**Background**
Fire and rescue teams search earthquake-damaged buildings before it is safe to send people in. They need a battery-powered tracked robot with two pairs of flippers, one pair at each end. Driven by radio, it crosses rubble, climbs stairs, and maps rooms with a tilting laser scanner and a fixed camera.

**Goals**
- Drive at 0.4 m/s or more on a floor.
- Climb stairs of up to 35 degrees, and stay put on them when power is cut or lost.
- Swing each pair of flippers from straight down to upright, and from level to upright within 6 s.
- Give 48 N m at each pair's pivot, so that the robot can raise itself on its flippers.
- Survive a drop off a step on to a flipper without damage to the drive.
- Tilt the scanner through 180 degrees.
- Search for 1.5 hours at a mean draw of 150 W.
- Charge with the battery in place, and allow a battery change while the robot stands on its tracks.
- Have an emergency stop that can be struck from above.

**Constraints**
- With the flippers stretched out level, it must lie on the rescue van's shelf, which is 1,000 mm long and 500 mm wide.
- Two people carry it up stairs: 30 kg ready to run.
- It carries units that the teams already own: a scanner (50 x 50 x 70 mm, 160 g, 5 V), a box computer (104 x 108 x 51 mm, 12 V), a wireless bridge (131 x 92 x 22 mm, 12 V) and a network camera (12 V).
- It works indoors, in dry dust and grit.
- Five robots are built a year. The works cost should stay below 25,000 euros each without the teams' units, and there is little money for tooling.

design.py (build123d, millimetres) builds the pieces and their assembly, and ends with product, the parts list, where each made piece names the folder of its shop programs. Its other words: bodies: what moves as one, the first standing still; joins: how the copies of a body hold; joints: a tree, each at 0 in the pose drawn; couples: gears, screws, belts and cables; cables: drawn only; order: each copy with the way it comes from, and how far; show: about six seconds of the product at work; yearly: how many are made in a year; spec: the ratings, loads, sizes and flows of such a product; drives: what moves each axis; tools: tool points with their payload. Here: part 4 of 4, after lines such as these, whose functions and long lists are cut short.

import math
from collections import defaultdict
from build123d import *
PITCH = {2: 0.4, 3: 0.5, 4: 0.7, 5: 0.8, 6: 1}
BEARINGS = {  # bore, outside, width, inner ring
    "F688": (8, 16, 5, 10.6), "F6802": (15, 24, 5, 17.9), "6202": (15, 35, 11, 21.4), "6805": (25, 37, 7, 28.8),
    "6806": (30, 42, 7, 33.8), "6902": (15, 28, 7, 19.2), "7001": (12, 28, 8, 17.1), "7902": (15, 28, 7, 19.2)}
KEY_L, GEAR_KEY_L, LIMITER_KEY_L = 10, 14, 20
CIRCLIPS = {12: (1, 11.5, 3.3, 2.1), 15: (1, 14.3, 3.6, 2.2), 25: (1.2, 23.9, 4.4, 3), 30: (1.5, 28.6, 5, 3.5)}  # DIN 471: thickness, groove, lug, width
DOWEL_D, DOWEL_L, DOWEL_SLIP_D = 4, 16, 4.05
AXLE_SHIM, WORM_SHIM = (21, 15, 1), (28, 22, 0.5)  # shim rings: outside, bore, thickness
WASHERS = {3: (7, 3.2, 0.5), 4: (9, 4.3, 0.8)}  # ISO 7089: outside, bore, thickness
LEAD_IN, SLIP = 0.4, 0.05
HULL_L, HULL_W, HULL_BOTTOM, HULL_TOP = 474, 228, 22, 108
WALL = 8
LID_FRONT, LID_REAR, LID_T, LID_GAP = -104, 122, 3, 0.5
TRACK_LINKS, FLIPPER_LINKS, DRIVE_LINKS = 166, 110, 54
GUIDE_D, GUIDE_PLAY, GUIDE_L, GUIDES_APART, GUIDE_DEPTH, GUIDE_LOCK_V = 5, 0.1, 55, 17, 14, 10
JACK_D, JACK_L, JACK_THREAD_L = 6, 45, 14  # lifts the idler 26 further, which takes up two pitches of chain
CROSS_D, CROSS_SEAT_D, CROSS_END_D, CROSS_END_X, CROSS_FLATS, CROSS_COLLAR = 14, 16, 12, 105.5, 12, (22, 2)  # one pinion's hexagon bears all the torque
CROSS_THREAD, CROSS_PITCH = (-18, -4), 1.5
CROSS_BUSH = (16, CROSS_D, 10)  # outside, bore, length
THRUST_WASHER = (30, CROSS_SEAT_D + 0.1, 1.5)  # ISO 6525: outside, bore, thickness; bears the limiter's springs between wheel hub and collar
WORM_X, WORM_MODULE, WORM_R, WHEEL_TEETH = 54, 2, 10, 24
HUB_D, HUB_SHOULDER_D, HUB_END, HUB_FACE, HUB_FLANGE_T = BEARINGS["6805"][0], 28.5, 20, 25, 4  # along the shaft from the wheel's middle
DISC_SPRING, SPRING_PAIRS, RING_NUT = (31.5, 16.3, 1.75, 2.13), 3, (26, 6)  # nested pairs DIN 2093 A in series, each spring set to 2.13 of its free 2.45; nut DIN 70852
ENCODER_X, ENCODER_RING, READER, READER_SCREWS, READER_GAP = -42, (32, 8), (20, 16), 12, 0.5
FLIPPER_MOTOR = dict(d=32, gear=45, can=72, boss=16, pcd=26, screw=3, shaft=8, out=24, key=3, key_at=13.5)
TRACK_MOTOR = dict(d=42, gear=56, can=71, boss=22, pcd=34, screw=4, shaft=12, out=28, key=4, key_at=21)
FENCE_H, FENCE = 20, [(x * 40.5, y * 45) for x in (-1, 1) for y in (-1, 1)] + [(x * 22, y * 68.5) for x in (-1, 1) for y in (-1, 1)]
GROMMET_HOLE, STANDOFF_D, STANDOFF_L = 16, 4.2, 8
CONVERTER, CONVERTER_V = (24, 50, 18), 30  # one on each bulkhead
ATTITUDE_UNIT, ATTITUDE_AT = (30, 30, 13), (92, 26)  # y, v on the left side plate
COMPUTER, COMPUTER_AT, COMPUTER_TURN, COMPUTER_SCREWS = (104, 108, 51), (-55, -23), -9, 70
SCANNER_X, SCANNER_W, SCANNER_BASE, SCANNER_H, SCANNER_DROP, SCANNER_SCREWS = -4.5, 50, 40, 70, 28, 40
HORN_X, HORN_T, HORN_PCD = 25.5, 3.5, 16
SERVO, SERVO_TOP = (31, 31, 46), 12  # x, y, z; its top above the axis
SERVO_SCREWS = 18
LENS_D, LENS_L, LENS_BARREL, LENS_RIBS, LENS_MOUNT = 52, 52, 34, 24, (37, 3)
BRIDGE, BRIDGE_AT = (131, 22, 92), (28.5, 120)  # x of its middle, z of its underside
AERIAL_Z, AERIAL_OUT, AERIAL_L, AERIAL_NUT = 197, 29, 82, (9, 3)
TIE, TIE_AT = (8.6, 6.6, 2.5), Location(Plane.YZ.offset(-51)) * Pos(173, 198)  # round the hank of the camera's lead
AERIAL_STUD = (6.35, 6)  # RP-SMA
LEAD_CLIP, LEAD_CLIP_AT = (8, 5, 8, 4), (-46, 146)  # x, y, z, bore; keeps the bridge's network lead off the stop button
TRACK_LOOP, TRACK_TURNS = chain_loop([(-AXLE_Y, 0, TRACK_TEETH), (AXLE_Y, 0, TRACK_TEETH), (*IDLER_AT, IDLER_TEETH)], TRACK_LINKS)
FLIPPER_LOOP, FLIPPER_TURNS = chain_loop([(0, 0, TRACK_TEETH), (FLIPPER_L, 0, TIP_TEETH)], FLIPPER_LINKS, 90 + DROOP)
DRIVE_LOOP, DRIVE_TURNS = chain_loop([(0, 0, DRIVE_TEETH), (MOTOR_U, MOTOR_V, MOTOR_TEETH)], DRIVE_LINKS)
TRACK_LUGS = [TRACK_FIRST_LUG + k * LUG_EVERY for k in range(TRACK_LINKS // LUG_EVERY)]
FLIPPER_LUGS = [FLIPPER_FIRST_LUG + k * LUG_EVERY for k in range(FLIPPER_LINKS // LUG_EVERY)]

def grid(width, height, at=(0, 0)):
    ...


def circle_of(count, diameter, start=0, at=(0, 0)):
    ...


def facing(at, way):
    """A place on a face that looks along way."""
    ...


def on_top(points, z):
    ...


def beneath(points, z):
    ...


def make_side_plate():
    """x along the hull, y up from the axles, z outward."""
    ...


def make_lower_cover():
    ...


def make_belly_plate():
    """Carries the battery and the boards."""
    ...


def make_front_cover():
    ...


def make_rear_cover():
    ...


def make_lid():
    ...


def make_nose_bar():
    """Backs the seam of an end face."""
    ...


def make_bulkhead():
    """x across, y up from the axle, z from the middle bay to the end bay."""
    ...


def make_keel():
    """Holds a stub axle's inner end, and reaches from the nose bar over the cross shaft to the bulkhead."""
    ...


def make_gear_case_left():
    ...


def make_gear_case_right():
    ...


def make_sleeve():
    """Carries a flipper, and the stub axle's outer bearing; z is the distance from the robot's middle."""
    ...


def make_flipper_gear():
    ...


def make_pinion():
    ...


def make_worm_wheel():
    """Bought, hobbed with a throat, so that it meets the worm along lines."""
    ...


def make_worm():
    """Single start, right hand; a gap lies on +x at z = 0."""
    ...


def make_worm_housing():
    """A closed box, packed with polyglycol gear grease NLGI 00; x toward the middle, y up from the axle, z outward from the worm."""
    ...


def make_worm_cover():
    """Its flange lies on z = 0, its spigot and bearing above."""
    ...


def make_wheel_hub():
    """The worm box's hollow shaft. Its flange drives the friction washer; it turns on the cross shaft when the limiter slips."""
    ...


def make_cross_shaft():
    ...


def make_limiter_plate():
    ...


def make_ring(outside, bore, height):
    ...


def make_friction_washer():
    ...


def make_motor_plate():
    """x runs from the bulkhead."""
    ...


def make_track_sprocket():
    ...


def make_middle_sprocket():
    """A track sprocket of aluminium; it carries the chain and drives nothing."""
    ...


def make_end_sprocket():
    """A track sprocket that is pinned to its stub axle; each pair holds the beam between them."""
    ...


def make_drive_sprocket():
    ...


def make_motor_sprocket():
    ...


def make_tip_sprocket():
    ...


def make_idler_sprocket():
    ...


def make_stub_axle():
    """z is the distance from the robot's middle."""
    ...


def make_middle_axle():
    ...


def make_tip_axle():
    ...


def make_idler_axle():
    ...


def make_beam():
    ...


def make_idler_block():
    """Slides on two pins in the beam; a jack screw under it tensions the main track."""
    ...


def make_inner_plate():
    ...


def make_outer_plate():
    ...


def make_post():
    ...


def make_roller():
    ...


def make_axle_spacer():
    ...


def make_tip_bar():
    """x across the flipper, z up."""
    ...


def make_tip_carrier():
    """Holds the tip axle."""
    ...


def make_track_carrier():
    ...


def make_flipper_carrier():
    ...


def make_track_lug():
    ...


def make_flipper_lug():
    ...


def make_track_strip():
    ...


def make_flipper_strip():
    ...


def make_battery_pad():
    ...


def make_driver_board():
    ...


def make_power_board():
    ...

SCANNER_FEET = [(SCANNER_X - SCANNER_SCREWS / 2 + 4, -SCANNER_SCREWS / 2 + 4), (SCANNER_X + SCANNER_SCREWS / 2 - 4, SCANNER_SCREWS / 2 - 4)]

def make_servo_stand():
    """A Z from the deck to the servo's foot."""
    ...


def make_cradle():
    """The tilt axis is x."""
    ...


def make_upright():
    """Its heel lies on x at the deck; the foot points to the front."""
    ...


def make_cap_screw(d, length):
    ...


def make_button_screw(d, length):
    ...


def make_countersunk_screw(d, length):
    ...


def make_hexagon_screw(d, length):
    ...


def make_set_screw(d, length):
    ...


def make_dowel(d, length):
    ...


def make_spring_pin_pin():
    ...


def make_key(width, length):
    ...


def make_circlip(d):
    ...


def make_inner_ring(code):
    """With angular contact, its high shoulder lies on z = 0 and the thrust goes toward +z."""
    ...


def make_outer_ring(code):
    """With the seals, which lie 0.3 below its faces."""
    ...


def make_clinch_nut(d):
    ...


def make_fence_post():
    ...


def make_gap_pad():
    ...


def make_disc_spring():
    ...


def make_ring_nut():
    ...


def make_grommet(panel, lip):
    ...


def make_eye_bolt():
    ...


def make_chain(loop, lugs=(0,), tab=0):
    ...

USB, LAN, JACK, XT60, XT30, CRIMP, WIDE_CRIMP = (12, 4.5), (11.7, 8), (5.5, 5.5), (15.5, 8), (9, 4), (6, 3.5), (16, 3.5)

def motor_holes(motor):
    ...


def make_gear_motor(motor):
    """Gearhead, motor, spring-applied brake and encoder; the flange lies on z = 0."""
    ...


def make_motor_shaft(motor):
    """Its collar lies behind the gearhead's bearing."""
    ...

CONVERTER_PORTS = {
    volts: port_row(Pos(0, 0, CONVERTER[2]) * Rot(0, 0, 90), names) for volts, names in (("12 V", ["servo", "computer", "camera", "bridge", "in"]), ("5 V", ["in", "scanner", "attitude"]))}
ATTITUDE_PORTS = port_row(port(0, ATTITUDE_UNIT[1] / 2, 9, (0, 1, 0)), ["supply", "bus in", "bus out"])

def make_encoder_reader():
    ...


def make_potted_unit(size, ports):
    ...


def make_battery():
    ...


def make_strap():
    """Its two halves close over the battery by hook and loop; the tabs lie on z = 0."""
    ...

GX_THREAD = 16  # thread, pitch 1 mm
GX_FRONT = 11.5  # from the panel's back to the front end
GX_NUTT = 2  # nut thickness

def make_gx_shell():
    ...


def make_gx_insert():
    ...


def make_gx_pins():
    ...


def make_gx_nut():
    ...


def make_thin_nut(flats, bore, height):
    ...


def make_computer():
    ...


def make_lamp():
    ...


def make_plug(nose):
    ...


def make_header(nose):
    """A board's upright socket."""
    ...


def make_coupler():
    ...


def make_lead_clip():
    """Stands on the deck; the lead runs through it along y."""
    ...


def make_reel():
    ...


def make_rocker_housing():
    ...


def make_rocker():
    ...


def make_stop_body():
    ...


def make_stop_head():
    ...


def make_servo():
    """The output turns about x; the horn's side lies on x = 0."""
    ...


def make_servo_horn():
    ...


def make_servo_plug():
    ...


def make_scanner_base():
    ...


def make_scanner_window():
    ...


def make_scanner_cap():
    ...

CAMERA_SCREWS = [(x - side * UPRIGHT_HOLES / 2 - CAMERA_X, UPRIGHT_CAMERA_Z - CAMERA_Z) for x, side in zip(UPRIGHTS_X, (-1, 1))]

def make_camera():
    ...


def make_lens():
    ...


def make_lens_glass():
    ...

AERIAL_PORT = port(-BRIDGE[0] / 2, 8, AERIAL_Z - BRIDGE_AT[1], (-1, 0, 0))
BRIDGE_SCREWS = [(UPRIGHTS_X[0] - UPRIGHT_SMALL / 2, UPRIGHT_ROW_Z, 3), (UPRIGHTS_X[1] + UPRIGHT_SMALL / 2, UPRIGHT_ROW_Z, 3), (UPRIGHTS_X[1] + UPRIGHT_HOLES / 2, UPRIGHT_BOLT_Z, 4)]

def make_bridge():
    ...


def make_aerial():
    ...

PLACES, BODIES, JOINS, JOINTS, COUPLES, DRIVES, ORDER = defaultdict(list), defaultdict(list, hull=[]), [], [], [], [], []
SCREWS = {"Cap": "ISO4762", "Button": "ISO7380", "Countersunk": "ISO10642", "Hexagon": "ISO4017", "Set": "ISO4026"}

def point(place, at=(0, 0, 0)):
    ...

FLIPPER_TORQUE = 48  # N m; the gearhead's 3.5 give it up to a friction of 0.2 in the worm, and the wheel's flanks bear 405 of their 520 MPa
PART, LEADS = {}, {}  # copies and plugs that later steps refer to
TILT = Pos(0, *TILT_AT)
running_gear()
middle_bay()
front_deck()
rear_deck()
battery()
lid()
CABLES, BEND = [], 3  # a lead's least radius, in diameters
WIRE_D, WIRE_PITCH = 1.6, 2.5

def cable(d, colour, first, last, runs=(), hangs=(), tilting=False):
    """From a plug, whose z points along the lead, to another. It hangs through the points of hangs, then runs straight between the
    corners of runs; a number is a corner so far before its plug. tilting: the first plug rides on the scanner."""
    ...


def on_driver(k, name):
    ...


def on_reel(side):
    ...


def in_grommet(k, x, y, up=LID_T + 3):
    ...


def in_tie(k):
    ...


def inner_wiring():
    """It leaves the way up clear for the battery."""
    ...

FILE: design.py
def deck_wiring():
    cable(3, "white", LEADS["Computer-1", "scanner"], on_reel(-1), hangs=[(-42, -114, 134), (-56, -117, 132), (-73, -104, 142), (-87, -86, 161), (-93, -60, 165)])
    cable(3, "white", LEADS["Scanner base-1", "data"], on_reel(1), tilting=True,
          hangs=[(-70, -212, 148), (-86, -185, 142), (-90, -155, 142), (-80, -125, 148), (-49, -94, 161), (-25, -79, 166), (-22, -64, 165)])
    cable(2, "red", LEADS["Servo-1", "supply"], LEADS["Lead coupler-1", "servo"], hangs=[(49, -170, 162), (58, -120, 135), (64, -80, 114)])
    cable(2.5, "white", LEADS["Camera-1", "network"], LEADS["Wireless bridge-1", "camera"], hangs=[
        (16, 179, 290), (13, 169, 279), (2, 161, 244), (-14, 161, 215), (-38, 170, 202), in_tie(0), (-62, 171, 200), (-82, 170, 208), (-92, 172, 198), (-82, 174, 189), (-62, 175, 198), in_tie(1),
        (-39, 175, 200), (-24, 171, 205), (-15, 170, 196), (-23, 171, 187), (-38, 173, 195), in_tie(2), (-62, 174, 194), (-76, 184, 187), (-80, 198, 185), (-73, 210, 183)])
    cable(2.5, "#ddd6bc", LEADS["Wireless bridge-1", "network"], LEADS["Computer-1", "network"], hangs=[
        (-75, 201, 151), (-59, 190, 134), (-47, 168, 117), (*LEAD_CLIP_AT, HULL_TOP + LEAD_CLIP[2] / 2), (-47, 124, 117), (-38, 100, 133), (-27, 77, 138)])
    cable(WIRE_D, "#f0d8c8", LEADS["Scanner base-1", "supply"], LEADS["Converter 5 V-1", "scanner"], [in_grommet(0, 2.5, 2.5, -15), 13],
          [(-64, -193, 143), (-85, -176, 126), (-96, -146, 120), (-71, -122, 121), (-24, -108, 122), (8, -80, 124), (20, -20, 114), (10, 50, 114), (-14, 77, 120), in_grommet(0, 2.5, 2.5)], tilting=True)
    cable(2, "white", LEADS["Servo-1", "bus"], LEADS["Attitude unit-1", "bus out"], [in_grommet(0, -1, 3.5, -16), (12, 68, 89), 8],
          [(38, -172, 163), (30, -130, 140), (24, -70, 122), (26, 0, 114), (16, 60, 114), (-16, 84, 121), in_grommet(0, -1, 3.5)])
    cable(2, "#e0a030", LEADS["Computer-1", "sensors"], LEADS["Attitude unit-1", "bus in"], [in_grommet(0, 2.5, -2, -7), 12],
          [(16, -7, 144), (12, 18, 135), (7, 52, 131), (-15, 72, 124), in_grommet(0, 2.5, -2)])
    cable(3, "white", LEADS["Computer-1", "drives"], on_driver(3, "bus in"), [in_grommet(0, -2.5, -2, -11), (-12, 78, 94), 34],
          [(0, 85, 128), (2, 128, 150), (0, 155, 146), (-2, 158, 122), (-8, 125, 117), (-25, 91, 125), in_grommet(0, -2.5, -2)])
    cable(2, "red", LEADS["Lead coupler-1", "supply"], LEADS["Converter 12 V-1", "servo"], [in_grommet(1, 2.5, 2, -10), (-66, -80, 95), 15],
          [(56, -10, 111), (34, 40, 111), (22, 76, 111), (-20, 100, 112), (-58, 102, 116), (-77, 100, 120), in_grommet(1, 2.5, 2)])
    cable(3, "white", LEADS["Computer-1", "supply"], LEADS["Converter 12 V-1", "computer"], [in_grommet(1, -2.5, -2, -10), (-90, -83, 95), 12],
          [(-76, 76, 133), (-94, 86, 155), (-108, 101, 152), (-98, 101, 130), in_grommet(1, -2.5, -2)])
    cable(2, "#c8141c", LEADS["Camera-1", "supply"], LEADS["Converter 12 V-1", "camera"], [in_grommet(1, 2.5, -2, -7), (-57, -87, 98), 8],
          [(49, 184, 286), (62, 180, 272), (72, 171, 222), (61, 172, 176), (28, 178, 140), (-41, 156, 128), (-62, 114, 128), (-79, 99, 125), in_grommet(1, 2.5, -2)])
    cable(2, "black", LEADS["Wireless bridge-1", "supply"], LEADS["Converter 12 V-1", "bridge"], [in_grommet(1, -2, 2.5, -16), (-68, -59, 82), 5],
          [(-70, 205, 122), (-66, 175, 113), (-60, 135, 113), (-72, 116, 118), (-85, 106, 119), in_grommet(1, -2, 2.5)])


inner_wiring()
deck_wiring()

# ---- Pieces
RED, BRIGHT = "#b01c34 anodised aluminium", "aluminium"
AL, AL_SHEET, ALLOY, C45 = "aluminium 6061-T6", "aluminium 5052-H32", "alloy steel 42CrMo4", "steel C45"
MADE = {
    (AL, RED): ["Side plate", "Belly plate", "Beam", "Inner plate", "Outer plate"],
    (AL_SHEET, RED): ["Lower cover", "Front cover", "Rear cover"],
    (AL, BRIGHT): ["Nose bar", "Bulkhead", "Gear case left", "Gear case right", "Worm housing", "Worm cover", "Keel", "Motor plate", "Idler block", "Tip bar", "Tip carrier", "Axle spacer", "Servo stand", "Camera upright", "Middle axle", "Middle sprocket"],
    ("aluminium 6063-T6", BRIGHT): ["Track carrier", "Flipper carrier"],
    (AL_SHEET, BRIGHT): ["Cradle", "Track strip", "Flipper strip"],
    (ALLOY, "blackened steel"): ["Sleeve", "Flipper gear", "Pinion", "Worm", "Wheel hub", "Cross shaft", "Limiter plate"],
    (ALLOY, "nickel steel"): ["Stub axle"],
    (C45, "nickel steel"): ["Tip axle", "Idler axle", "Track sprocket", "End sprocket", "Drive sprocket", "Motor sprocket", "Tip sprocket", "Idler sprocket"],
    ("stainless steel 303", "stainless steel"): ["Post"],
    ("phenolic laminate", "brown plastic"): ["Friction washer"],
    ("acetal (POM)", "white plastic"): ["Roller"],
    ("rubber NR", "#2b2d31 rubber"): ["Track lug", "Flipper lug"],
    ("foam", "black foam"): ["Battery pad"],
    ("acrylic", "clear"): ["Clear lid"],
    ("FR4", "green plastic"): ["Driver board", "Power board"],
}


def tapped(places, d, depth, pitch=None, male=False):
    return [{"male": male, "d": d, "pitch": pitch or PITCH[d], "from": point(p), "to": point(p, (0, 0, -depth))} for p in places]


def unit(name, material, finish, grams, **more):
    return {"bought": name, "material": material, "finish": finish, "grams": grams, **more}


PIECES = {name: {"folder": name.lower().replace(" ", "_"), "material": material, "finish": finish} for (material, finish), names in MADE.items() for name in names}
PIECES["Cross shaft"]["threads"] = tapped([Pos(0, 0, CROSS_THREAD[1])], CROSS_SEAT_D, CROSS_THREAD[1] - CROSS_THREAD[0], CROSS_PITCH, True)
for name in (name for name in PLACES if " screw M" in name):
    kind, _, size = name.split(",")[0].split()
    PIECES[name] = {"bought": f"{SCREWS[kind]} {size}", "finish": "blackened steel" if kind == "Cap" else "stainless steel"}  # cap screws are of class 12.9
PIECES |= {f"Washer M{d}": {"bought": f"ISO7089 M{d}"} for d in WASHERS}
PIECES |= {name: {"bought": f"BEARING {name.split()[1]}"} for name in PLACES if name.startswith("Bearing")}
for code, kind, grams in (("6806", "", (9, 15)), ("F6802", "flanged ", (2.8, 5)), ("F688", "flanged ", (1.4, 2.9)), ("7001", "angular contact ", (7, 14)), ("7902", "angular contact ", (5, 10))):
    sold_as = f"{kind}ball bearing {code}-2RS, " + " x ".join(map(str, BEARINGS[code][:3]))
    PIECES |= {f"Bearing {code} {ring} ring": unit(sold_as, "bearing steel 100Cr6", "steel", g) for ring, g in zip(("inner", "outer"), grams)}
for w, length in ((3, KEY_L), (4, KEY_L), (5, KEY_L), (5, LIMITER_KEY_L), (6, GEAR_KEY_L)):
    PIECES[f"Key {w}x{w}x{length}"] = unit(f"parallel key DIN6885 A {w} x {w} x {length}, {C45}", C45, "bright steel", round(w * w * length * 0.007, 1))
PIECES |= {f"Circlip {d}": unit(f"shaft circlip DIN 471 {d} x {t}, groove {bottom} x {t + 0.1:.1f}", "spring steel", "blackened spring steel", round(d * t * 0.06, 1)) for d, (t, bottom, _, _) in CIRCLIPS.items()}
for kind, links in (("Track", TRACK_LINKS), ("Flipper", FLIPPER_LINKS)):
    for hand in ("left", "right"):
        PIECES[f"{kind} chain {hand} hand"] = unit(f"roller chain 04C-1, {links} pitches, A-1 attachment on every fourth link, {hand} hand", "steel", "#55524c steel", round(links * 0.95))
FLIPPER_UNIT = "planetary gear motor 32 mm, 24 V 90 W, 45:1, 160 rpm, 3.5 N m, with spring-applied brake 0.1 N m, encoder and suppression capacitors"
TRACK_UNIT = "planetary gear motor 42 mm, 24 V 150 W, 43:1, 167 rpm, 6 N m, with spring-applied brake 0.2 N m, encoder and suppression capacitors"
SERVO_UNIT, SCANNER_UNIT = "smart servo 12 V, 190:1, 3 N m stall, with potentiometer", "laser scanner URG-04LX, 5 V 2.5 W, 240 deg, 4 m"
CAMERA_UNIT, BRIDGE_UNIT = "network camera with fisheye lens, 12 V 4 W", "wireless LAN bridge, 12 V 5 W"
COMPUTER_UNIT, STOP_UNIT = "fanless box computer, 12 V 12 W", "emergency stop button 16 mm, 40 mm head, short body, twist release, 2 NC"
CHARGE_UNIT = "GX aviation connector, 16 mm panel socket, 2 pins, 125 V, 7 A"
PIECES |= {
    "Worm wheel": unit(f"worm wheel with throat, module {WORM_MODULE}, {WHEEL_TEETH} teeth, single start, right hand, bore {HUB_D} with keyway, CuSn12Ni2", "phosphor bronze", "bronze", 195),
    "Cross shaft bush": unit("wrapped composite bush 14 x 16 x 10", "steel", "bronze", 3.5),
    "Thrust washer": unit("thrust washer ISO 6525 16 x 30 x 1.5, steel-backed PTFE composite, runs dry", "steel", "bronze", 5.6),
    "Axle shim": unit("shim ring 15 x 21 x 1, steel, DIN 988", "steel", "steel", 1.3),
    "Worm shim": unit("shim ring 22 x 28 x 0.5, steel", "steel", "steel", 0.9),
    "Spring pin": unit("slotted spring pin ISO 8752 4 x 24, heavy duty, 11.24 kN", "spring steel", "blackened steel", 1.4),
    "Guide pin": {"bought": f"ISO2338 {GUIDE_D}x{GUIDE_L}"},
    "Drive chain": unit(f"roller chain 04C-1, simplex, {DRIVE_LINKS} pitches", "steel", "#55524c steel", 48),
    "Dowel pin": {"bought": f"ISO2338 {DOWEL_D}x{DOWEL_L}"},
    "Clinch nut M3": {"bought": "CLINCH M3"},
    "Clinch nut M4": {"bought": "CLINCH M4"},
    "Board standoff": {"bought": f"STANDOFF M3x{STANDOFF_L}"},
    "Fence post": unit(f"hexagon standoff M3 x {FENCE_H}, female-female, 5.5 across flats, brass", "brass", "brass", 3.4, threads=tapped([*beneath([(0, 0)], 0), Pos(0, 0, FENCE_H)], 3, FENCE_H / 2)),
    "Gap pad": unit("thermal gap pad 14 x 28 x 5, self-adhesive, 3 W/mK", "silicone", "grey rubber", 5.5),
    "Disc spring": unit("Belleville spring 31.5 x 16.3 x 1.75, series A, free height 2.45, drawn as set to 2.13 for 2400 N", "spring steel 51CrV4", "blackened steel", 7.8),
    "Ring nut": unit("ring nut DIN 70852 M16 x 1.5, with nylon locking patch", "steel", "steel", 14, threads=tapped([Pos(0, 0, RING_NUT[1])], CROSS_SEAT_D, RING_NUT[1], CROSS_PITCH)),
    "Eye bolt": unit("small eye bolt M3 x 8", "stainless steel", "stainless steel", 3, threads=tapped([Location()], 3, 8, male=True)),
    "Bulkhead grommet": unit("rubber grommet for a 16 mm hole, 16 x 12, 8 mm panel", "rubber", "black rubber", 2.2),
    "Grommet": unit("rubber grommet for a 16 mm hole, 16 x 12, 3 mm panel", "rubber", "grey rubber", 1.6),
    "Flipper motor": unit(FLIPPER_UNIT, "steel", "grey steel", 600, threads=tapped(on_top(motor_holes(FLIPPER_MOTOR), 0), 3, 8)),
    "Flipper motor shaft": unit(FLIPPER_UNIT, C45, "steel", 12),
    "Track motor": unit(TRACK_UNIT, "steel", "grey steel", 1020, threads=tapped(on_top(motor_holes(TRACK_MOTOR), 0), 4, 8)),
    "Track motor shaft": unit(TRACK_UNIT, C45, "steel", 30),
    "Encoder ring": unit("magnetic encoder ring 32, bore 14, absolute", "stainless steel", "steel", 38),
    "Encoder reader": unit("magnetic encoder reader, absolute, 5 V", "aluminium", "black plastic", 14, threads=tapped(beneath(circle_of(2, READER_SCREWS), 0), 3, 8)),
    "Battery": unit("lithium-ion battery pack 7S4P, 25.2 V 10 Ah, with protection board, thermistor and XT60 socket", "lithium cells", "blue plastic", 1450),
    "Battery plug": unit("XT60 plug with cap", "pa66", "yellow plastic", 4),
    "Battery strap": unit("hook-and-loop strap 20 x 1.5, in two halves with eyelets", "fabric", "black fabric", 7),
    "Drive plug": unit("XT30 plug with sleeve", "pa66", "yellow plastic", 1.2),
    "XT60 header": unit("XT60 board socket, upright", "pa66", "yellow plastic", 3.5),
    "XT30 header": unit("XT30 board socket, upright", "pa66", "yellow plastic", 1),
    "Crimp plug": unit("keyed crimp plug with friction latch", "pa66", "white plastic", 0.3),
    "Scanner plug": unit("keyed crimp plug, 8 pins, 2 mm pitch", "pa66", "white plastic", 0.8),
    "Lead coupler": unit("in-line coupler for two crimp plugs", "pa66", "#d8c49c plastic", 1),
    "Lead clip": unit("self-adhesive cable clip with latch, for leads up to 4 mm", "pa66", "black plastic", 0.3),
    "Charge socket shell": unit(CHARGE_UNIT, "zinc alloy, nickel plated", "nickel", 9.6, threads=tapped([Pos(0, 0, GX_FRONT)], GX_THREAD, GX_FRONT, 1, True)),
    "Charge socket insert": unit(CHARGE_UNIT, "phenolic", "black plastic", 1.2),
    "Charge socket pins": unit(CHARGE_UNIT, "brass, silver plated", "brass", 0.91),
    "Charge socket nut": unit(CHARGE_UNIT, "brass, nickel plated", "nickel", 1.4, threads=tapped([Pos(0, 0, 2 * GX_NUTT)], GX_THREAD, GX_NUTT, 1)),
    "Converter 5 V": unit("DC-DC converter, 24 V to 5 V 3 A, potted, with fuse", "aluminium", "grey plastic", 50),
    "Converter 12 V": unit("DC-DC converter, 24 V to 12 V 5 A, potted, with fuse", "aluminium", "grey plastic", 50),
    "Attitude unit": unit("attitude sensor with rate gyros and inclinometers, 5 V, RS-485", "aluminium", "orange plastic", 25),
    "Servo": unit(SERVO_UNIT, "pa6", "black plastic", 62, threads=tapped(beneath(grid(SERVO_SCREWS, SERVO_SCREWS, (SERVO[0] / 2, 0)), SERVO_TOP - SERVO[2]), 3, 7)),
    "Servo horn": unit(SERVO_UNIT, "aluminium", "aluminium", 4, threads=tapped(on_top(circle_of(4, HORN_PCD), 0), 2, HORN_T - 0.5)),
    "Servo plug": unit(SERVO_UNIT, "pa6", "#e8e4d0 plastic", 1),
    "Scanner base": unit(SCANNER_UNIT, "aluminium", "#b4b7b6 paint", 120, threads=tapped(beneath([(x - SCANNER_X, y) for x, y in SCANNER_FEET], 0), 3, 4.5)),
    "Scanner window": unit(SCANNER_UNIT, "pc", "#101018 plastic", 38),
    "Scanner cap": unit(SCANNER_UNIT, "pc", "#9fb0cc plastic", 2),
    "Camera": unit(CAMERA_UNIT, "abs", "black plastic", 180, threads=tapped(beneath(CAMERA_SCREWS, 0), 4, 9)),
    "Camera lens": unit(CAMERA_UNIT, "aluminium", "#17181b paint", 110),
    "Camera lens mount": unit(CAMERA_UNIT, "brass", "brass", 4),
    "Camera lens glass": unit(CAMERA_UNIT, "glass", "#241c2c plastic", 8),
    "Camera lamp": unit(CAMERA_UNIT, "pc", "green plastic", 0.1),
    "Wireless bridge": unit(BRIDGE_UNIT, "abs", "#1c1e2a plastic", 200, threads=[t for x, z, d in BRIDGE_SCREWS for t in tapped([facing((x - BRIDGE_AT[0], 0, z - BRIDGE_AT[1]), (0, -1, 0))], d, 9)] + tapped([AERIAL_PORT], *AERIAL_STUD, 0.7)),
    "Aerial nut": unit(BRIDGE_UNIT, "brass", "brass", 1),
    "Aerial": unit("rod aerial 2.4 GHz, RP-SMA", "abs", "black plastic", 12, threads=tapped([facing((0, 0, 0), (-1, 0, 0))], *AERIAL_STUD, 0.7, True)),
    "Computer": unit(COMPUTER_UNIT, "aluminium", "#26272a paint", 480, threads=tapped(beneath(grid(COMPUTER_SCREWS, COMPUTER_SCREWS), 0), 3, 7)),
    "Computer lamp": unit(COMPUTER_UNIT, "pc", "#3c78ff plastic", 0.1),
    "Computer disk lamp": unit(COMPUTER_UNIT, "pc", "#e8281c plastic", 0.1),
    "Twist tie": unit("twist tie 2.5 wide, plastic-coated wire", "pvc", "black plastic", 0.1),
    "Cable reel": unit("USB cable reel", "abs", "white plastic", 25),
    "USB plug": unit("moulded USB plug", "pvc", "white plastic", 4),
    "Network plug": unit("RJ45 plug with boot", "pc", "#e6e2d8 plastic", 4),
    "Supply plug": unit("DC barrel plug 5.5 x 2.1", "pvc", "black plastic", 4),
    "Stop button body": unit(STOP_UNIT, "pa6", "black plastic", 10, threads=tapped([Pos(0, 0, -0.5)], 16, 12, 1, True)),
    "Stop button head": unit(STOP_UNIT, "pa6", "#e8281c plastic", 12),
    "Stop button nut": unit(STOP_UNIT, "pa6", "grey plastic", 1, threads=tapped([Pos(0, 0, 3)], 16, 3, 1)),
}
for colour, finish in (("Amber", "#e0841c plastic"), ("Red", "#c8141c plastic")):
    rocker = f"rocker switch 32 x 20, {colour.lower()} rocker, 1-pole, 16 A"
    PIECES |= {f"{colour} switch housing": unit(rocker, "pa66", "black plastic", 7), f"{colour} switch rocker": unit(rocker, "pc", finish, 2)}


def copies(piece, shape):
    return [shape.moved(place) for place in PLACES[piece]]


if __name__ == "__main__":
    assembly = Compound(children=[
        *copies("Side plate", make_side_plate()),  # Side plate
        *copies("Sleeve", make_sleeve()),  # Sleeve
        *copies("Flipper gear", make_flipper_gear()),  # Flipper gear
        *copies("Cross shaft", make_cross_shaft()),  # Cross shaft
        *copies("Limiter plate", make_limiter_plate()),  # Limiter plate
        *copies("Friction washer", make_friction_washer()),  # Friction washer
        *copies("Gear case left", make_gear_case_left()),  # Gear case left
        *copies("Pinion", make_pinion()),  # Pinion
        *copies("Gear case right", make_gear_case_right()),  # Gear case right
        *copies("Bulkhead", make_bulkhead()),  # Bulkhead
        *copies("Worm housing", make_worm_housing()),  # Worm housing
        *copies("Worm cover", make_worm_cover()),  # Worm cover
        *copies("Wheel hub", make_wheel_hub()),  # Wheel hub
        *copies("Worm", make_worm()),  # Worm
        *copies("Motor plate", make_motor_plate()),  # Motor plate
        *copies("Motor sprocket", make_motor_sprocket()),  # Motor sprocket
        *copies("Nose bar", make_nose_bar()),  # Nose bar
        *copies("Stub axle", make_stub_axle()),  # Stub axle
        *copies("Keel", make_keel()),  # Keel
        *copies("Drive sprocket", make_drive_sprocket()),  # Drive sprocket
        *copies("Inner plate", make_inner_plate()),  # Inner plate
        *copies("Post", make_post()),  # Post
        *copies("Tip carrier", make_tip_carrier()),  # Tip carrier
        *copies("Tip axle", make_tip_axle()),  # Tip axle
        *copies("Tip sprocket", make_tip_sprocket()),  # Tip sprocket
        *copies("Tip bar", make_tip_bar()),  # Tip bar
        *copies("Axle spacer", make_axle_spacer()),  # Axle spacer
        *copies("Track sprocket", make_track_sprocket()),  # Track sprocket
        *copies("End sprocket", make_end_sprocket()),  # End sprocket
        *copies("Flipper carrier", make_flipper_carrier()),  # Flipper carrier
        *copies("Flipper lug", make_flipper_lug()),  # Flipper lug
        *copies("Flipper strip", make_flipper_strip()),  # Flipper strip
        *copies("Roller", make_roller()),  # Roller
        *copies("Outer plate", make_outer_plate()),  # Outer plate
        *copies("Beam", make_beam()),  # Beam
        *copies("Middle axle", make_middle_axle()),  # Middle axle
        *copies("Middle sprocket", make_middle_sprocket()),  # Middle sprocket
        *copies("Idler block", make_idler_block()),  # Idler block
        *copies("Idler axle", make_idler_axle()),  # Idler axle
        *copies("Idler sprocket", make_idler_sprocket()),  # Idler sprocket
        *copies("Track carrier", make_track_carrier()),  # Track carrier
        *copies("Track lug", make_track_lug()),  # Track lug
        *copies("Track strip", make_track_strip()),  # Track strip
        *copies("Lower cover", make_lower_cover()),  # Lower cover
        *copies("Battery pad", make_battery_pad()),  # Battery pad
        *copies("Driver board", make_driver_board()),  # Driver board
        *copies("Power board", make_power_board()),  # Power board
        *copies("Front cover", make_front_cover()),  # Front cover
        *copies("Servo stand", make_servo_stand()),  # Servo stand
        *copies("Cradle", make_cradle()),  # Cradle
        *copies("Rear cover", make_rear_cover()),  # Rear cover
        *copies("Camera upright", make_upright()),  # Camera upright
        *copies("Clear lid", make_lid()),  # Clear lid
        *copies("Belly plate", make_belly_plate()),  # Belly plate
        *copies("Aerial", make_aerial()),  # Aerial
        *copies("Aerial nut", make_thin_nut(AERIAL_NUT[0], AERIAL_STUD[0] + 0.1, AERIAL_NUT[1])),  # Aerial nut
        *copies("Amber switch housing", make_rocker_housing()),  # Amber switch housing
        *copies("Amber switch rocker", make_rocker()),  # Amber switch rocker
        *copies("Attitude unit", make_potted_unit(ATTITUDE_UNIT, ATTITUDE_PORTS)),  # Attitude unit
        *copies("Axle shim", make_ring(*AXLE_SHIM)),  # Axle shim
        *copies("Battery", make_battery()),  # Battery
        *copies("Battery plug", make_plug(XT60)),  # Battery plug
        *copies("Battery strap", make_strap()),  # Battery strap
        *copies("Bearing 6202 inner ring", make_inner_ring("6202")),  # Bearing 6202 inner ring
        *copies("Bearing 6202 outer ring", make_outer_ring("6202")),  # Bearing 6202 outer ring
        *copies("Bearing 6805 inner ring", make_inner_ring("6805")),  # Bearing 6805 inner ring
        *copies("Bearing 6805 outer ring", make_outer_ring("6805")),  # Bearing 6805 outer ring
        *copies("Bearing 6806 inner ring", make_inner_ring("6806")),  # Bearing 6806 inner ring
        *copies("Bearing 6806 outer ring", make_outer_ring("6806")),  # Bearing 6806 outer ring
        *copies("Bearing 6902 inner ring", make_inner_ring("6902")),  # Bearing 6902 inner ring
        *copies("Bearing 6902 outer ring", make_outer_ring("6902")),  # Bearing 6902 outer ring
        *copies("Bearing 7001 inner ring", make_inner_ring("7001")),  # Bearing 7001 inner ring
        *copies("Bearing 7001 outer ring", make_outer_ring("7001")),  # Bearing 7001 outer ring
        *copies("Bearing 7902 inner ring", make_inner_ring("7902")),  # Bearing 7902 inner ring
        *copies("Bearing 7902 outer ring", make_outer_ring("7902")),  # Bearing 7902 outer ring
        *copies("Bearing F6802 inner ring", make_inner_ring("F6802")),  # Bearing F6802 inner ring
        *copies("Bearing F6802 outer ring", make_outer_ring("F6802")),  # Bearing F6802 outer ring
        *copies("Bearing F688 inner ring", make_inner_ring("F688")),  # Bearing F688 inner ring
        *copies("Bearing F688 outer ring", make_outer_ring("F688")),  # Bearing F688 outer ring
        *copies("Board standoff", make_ring(STANDOFF_D, 3, STANDOFF_L)),  # Board standoff
        *copies("Bulkhead grommet", make_grommet(WALL, 2.5)),  # Bulkhead grommet
        *copies("Button screw M3x10", make_button_screw(3, 10)),  # Button screw M3x10
        *copies("Button screw M3x10, thread lock", make_button_screw(3, 10)),  # Button screw M3x10, thread lock
        *copies("Button screw M3x12, thread lock", make_button_screw(3, 12)),  # Button screw M3x12, thread lock
        *copies("Button screw M3x16, thread lock", make_button_screw(3, 16)),  # Button screw M3x16, thread lock
        *copies("Button screw M3x6, thread lock", make_button_screw(3, 6)),  # Button screw M3x6, thread lock
        *copies("Button screw M3x8", make_button_screw(3, 8)),  # Button screw M3x8
        *copies("Button screw M3x8, thread lock", make_button_screw(3, 8)),  # Button screw M3x8, thread lock
        *copies("Button screw M4x10, thread lock", make_button_screw(4, 10)),  # Button screw M4x10, thread lock
        *copies("Button screw M4x12", make_button_screw(4, 12)),  # Button screw M4x12
        *copies("Button screw M4x16, thread lock", make_button_screw(4, 16)),  # Button screw M4x16, thread lock
        *copies("Button screw M4x8, thread lock", make_button_screw(4, 8)),  # Button screw M4x8, thread lock
        *copies("Button screw M5x10, thread lock", make_button_screw(5, 10)),  # Button screw M5x10, thread lock
        *copies("Cable reel", make_reel()),  # Cable reel
        *copies("Camera", make_camera()),  # Camera
        *copies("Camera lamp", make_lamp()),  # Camera lamp
        *copies("Camera lens", make_lens()),  # Camera lens
        *copies("Camera lens glass", make_lens_glass()),  # Camera lens glass
        *copies("Camera lens mount", make_ring(LENS_MOUNT[0], LENS_BARREL, LENS_MOUNT[1])),  # Camera lens mount
        *copies("Cap screw M2x5, thread lock", make_cap_screw(2, 5)),  # Cap screw M2x5, thread lock
        *copies("Cap screw M3x14, thread lock", make_cap_screw(3, 14)),  # Cap screw M3x14, thread lock
        *copies("Cap screw M4x16, thread lock", make_cap_screw(4, 16)),  # Cap screw M4x16, thread lock
        *copies("Charge socket insert", make_gx_insert()),  # Charge socket insert
        *copies("Charge socket nut", make_gx_nut()),  # Charge socket nut
        *copies("Charge socket pins", make_gx_pins()),  # Charge socket pins
        *copies("Charge socket shell", make_gx_shell()),  # Charge socket shell
        *copies("Circlip 12", make_circlip(12)),  # Circlip 12
        *copies("Circlip 15", make_circlip(15)),  # Circlip 15
        *copies("Circlip 25", make_circlip(25)),  # Circlip 25
        *copies("Circlip 30", make_circlip(30)),  # Circlip 30
        *copies("Clinch nut M3", make_clinch_nut(3)),  # Clinch nut M3
        *copies("Clinch nut M4", make_clinch_nut(4)),  # Clinch nut M4
        *copies("Computer", make_computer()),  # Computer
        *copies("Computer disk lamp", make_lamp()),  # Computer disk lamp
        *copies("Computer lamp", make_lamp()),  # Computer lamp
        *copies("Converter 12 V", make_potted_unit(CONVERTER, CONVERTER_PORTS["12 V"])),  # Converter 12 V
        *copies("Converter 5 V", make_potted_unit(CONVERTER, CONVERTER_PORTS["5 V"])),  # Converter 5 V
        *copies("Countersunk screw M3x14, thread lock", make_countersunk_screw(3, 14)),  # Countersunk screw M3x14, thread lock
        *copies("Countersunk screw M3x8", make_countersunk_screw(3, 8)),  # Countersunk screw M3x8
        *copies("Countersunk screw M3x8, thread lock", make_countersunk_screw(3, 8)),  # Countersunk screw M3x8, thread lock
        *copies("Countersunk screw M4x14, thread lock", make_countersunk_screw(4, 14)),  # Countersunk screw M4x14, thread lock
        *copies("Countersunk screw M4x16, thread lock", make_countersunk_screw(4, 16)),  # Countersunk screw M4x16, thread lock
        *copies("Crimp plug", make_plug(CRIMP)),  # Crimp plug
        *copies("Cross shaft bush", make_ring(*CROSS_BUSH)),  # Cross shaft bush
        *copies("Disc spring", make_disc_spring()),  # Disc spring
        *copies("Dowel pin", make_dowel(DOWEL_D, DOWEL_L)),  # Dowel pin
        *copies("Drive chain", make_chain(DRIVE_LOOP)),  # Drive chain
        *copies("Drive plug", make_plug(XT30)),  # Drive plug
        *copies("Encoder reader", make_encoder_reader()),  # Encoder reader
        *copies("Encoder ring", make_ring(ENCODER_RING[0], CROSS_D + SLIP, ENCODER_RING[1])),  # Encoder ring
        *copies("Eye bolt", make_eye_bolt()),  # Eye bolt
        *copies("Fence post", make_fence_post()),  # Fence post
        *copies("Flipper chain left hand", make_chain(FLIPPER_LOOP, FLIPPER_LUGS, -1)),  # Flipper chain left hand
        *copies("Flipper chain right hand", make_chain(FLIPPER_LOOP, FLIPPER_LUGS, 1)),  # Flipper chain right hand
        *copies("Flipper motor", make_gear_motor(FLIPPER_MOTOR)),  # Flipper motor
        *copies("Flipper motor shaft", make_motor_shaft(FLIPPER_MOTOR)),  # Flipper motor shaft
        *copies("Gap pad", make_gap_pad()),  # Gap pad
        *copies("Grommet", make_grommet(LID_T, 1.5)),  # Grommet
        *copies("Guide pin", make_dowel(GUIDE_D, GUIDE_L)),  # Guide pin
        *copies("Hexagon screw M4x16, thread lock", make_hexagon_screw(4, 16)),  # Hexagon screw M4x16, thread lock
        *copies("Key 3x3x10", make_key(3, KEY_L)),  # Key 3x3x10
        *copies("Key 4x4x10", make_key(4, KEY_L)),  # Key 4x4x10
        *copies("Key 5x5x10", make_key(5, KEY_L)),  # Key 5x5x10
        *copies("Key 5x5x20", make_key(5, LIMITER_KEY_L)),  # Key 5x5x20
        *copies("Key 6x6x14", make_key(6, GEAR_KEY_L)),  # Key 6x6x14
        *copies("Lead clip", make_lead_clip()),  # Lead clip
        *copies("Lead coupler", make_coupler()),  # Lead coupler
        *copies("Network plug", make_plug(LAN)),  # Network plug
        *copies("Red switch housing", make_rocker_housing()),  # Red switch housing
        *copies("Red switch rocker", make_rocker()),  # Red switch rocker
        *copies("Ring nut", make_ring_nut()),  # Ring nut
        *copies("Scanner base", make_scanner_base()),  # Scanner base
        *copies("Scanner cap", make_scanner_cap()),  # Scanner cap
        *copies("Scanner plug", make_plug(WIDE_CRIMP)),  # Scanner plug
        *copies("Scanner window", make_scanner_window()),  # Scanner window
        *copies("Servo", make_servo()),  # Servo
        *copies("Servo horn", make_servo_horn()),  # Servo horn
        *copies("Servo plug", make_servo_plug()),  # Servo plug
        *copies("Set screw M3x4, thread lock", make_set_screw(3, 4)),  # Set screw M3x4, thread lock
        *copies("Set screw M4x4, thread lock", make_set_screw(4, 4)),  # Set screw M4x4, thread lock
        *copies("Set screw M6x45", make_set_screw(JACK_D, JACK_L)),  # Set screw M6x45
        *copies("Spring pin", make_spring_pin_pin()),  # Spring pin
        *copies("Stop button body", make_stop_body()),  # Stop button body
        *copies("Stop button head", make_stop_head()),  # Stop button head
        *copies("Stop button nut", make_ring(20, 16, 3)),  # Stop button nut
        *copies("Supply plug", make_plug(JACK)),  # Supply plug
        *copies("Thrust washer", make_ring(*THRUST_WASHER)),  # Thrust washer
        *copies("Track chain left hand", make_chain(TRACK_LOOP, TRACK_LUGS, -1)),  # Track chain left hand
        *copies("Track chain right hand", make_chain(TRACK_LOOP, TRACK_LUGS, 1)),  # Track chain right hand
        *copies("Track motor", make_gear_motor(TRACK_MOTOR)),  # Track motor
        *copies("Track motor shaft", make_motor_shaft(TRACK_MOTOR)),  # Track motor shaft
        *copies("Twist tie", make_ring(*TIE)),  # Twist tie
        *copies("USB plug", make_plug(USB)),  # USB plug
        *copies("Washer M3", make_ring(*WASHERS[3])),  # Washer M3
        *copies("Washer M4", make_ring(*WASHERS[4])),  # Washer M4
        *copies("Wireless bridge", make_bridge()),  # Wireless bridge
        *copies("Worm shim", make_ring(*WORM_SHIM)),  # Worm shim
        *copies("Worm wheel", make_worm_wheel()),  # Worm wheel
        *copies("XT30 header", make_header(XT30)),  # XT30 header
        *copies("XT60 header", make_header(XT60)),  # XT60 header
    ])

product = {
    "name": "Tracked rescue robot with flippers",
    "yearly": 5,
    "pieces": PIECES,
    "bodies": dict(BODIES),
    "joins": JOINS,
    "joints": JOINTS,
    "couples": COUPLES,
    "drives": DRIVES,
    "tools": [{"on": "Cradle-1", "at": point(TILT, (SCANNER_X, 0, -SCANNER_DROP)), "payload_kg": 0.16}],
    "cables": CABLES,
    "order": ORDER,
    "show": [
        {"move": {"front left flipper": 50, "scanner tilt": -45}, "seconds": 1.2},
        {"move": {"rear left axle": 540, "front right axle": 540, "scanner tilt": 50}, "seconds": 1.6, "steady": True},
        {"move": {"front left flipper": 110, "rear right flipper": 110, "scanner tilt": 0}, "seconds": 1.6},
        {"move": {"rear left axle": 900, "front right axle": 180, "front left flipper": 0, "rear right flipper": 0}, "seconds": 1.6},
    ],
    "spec": {
        "size": [500, 1000, None], "grams": 30000, "volts": 25.2, "watts": 150, "run_hours": 1.5,  # watts: the mean draw of a search
        "loads": [{"joint": joint, "newton_metres": FLIPPER_TORQUE} for joint in ("front left flipper", "rear right flipper")],
    },
}
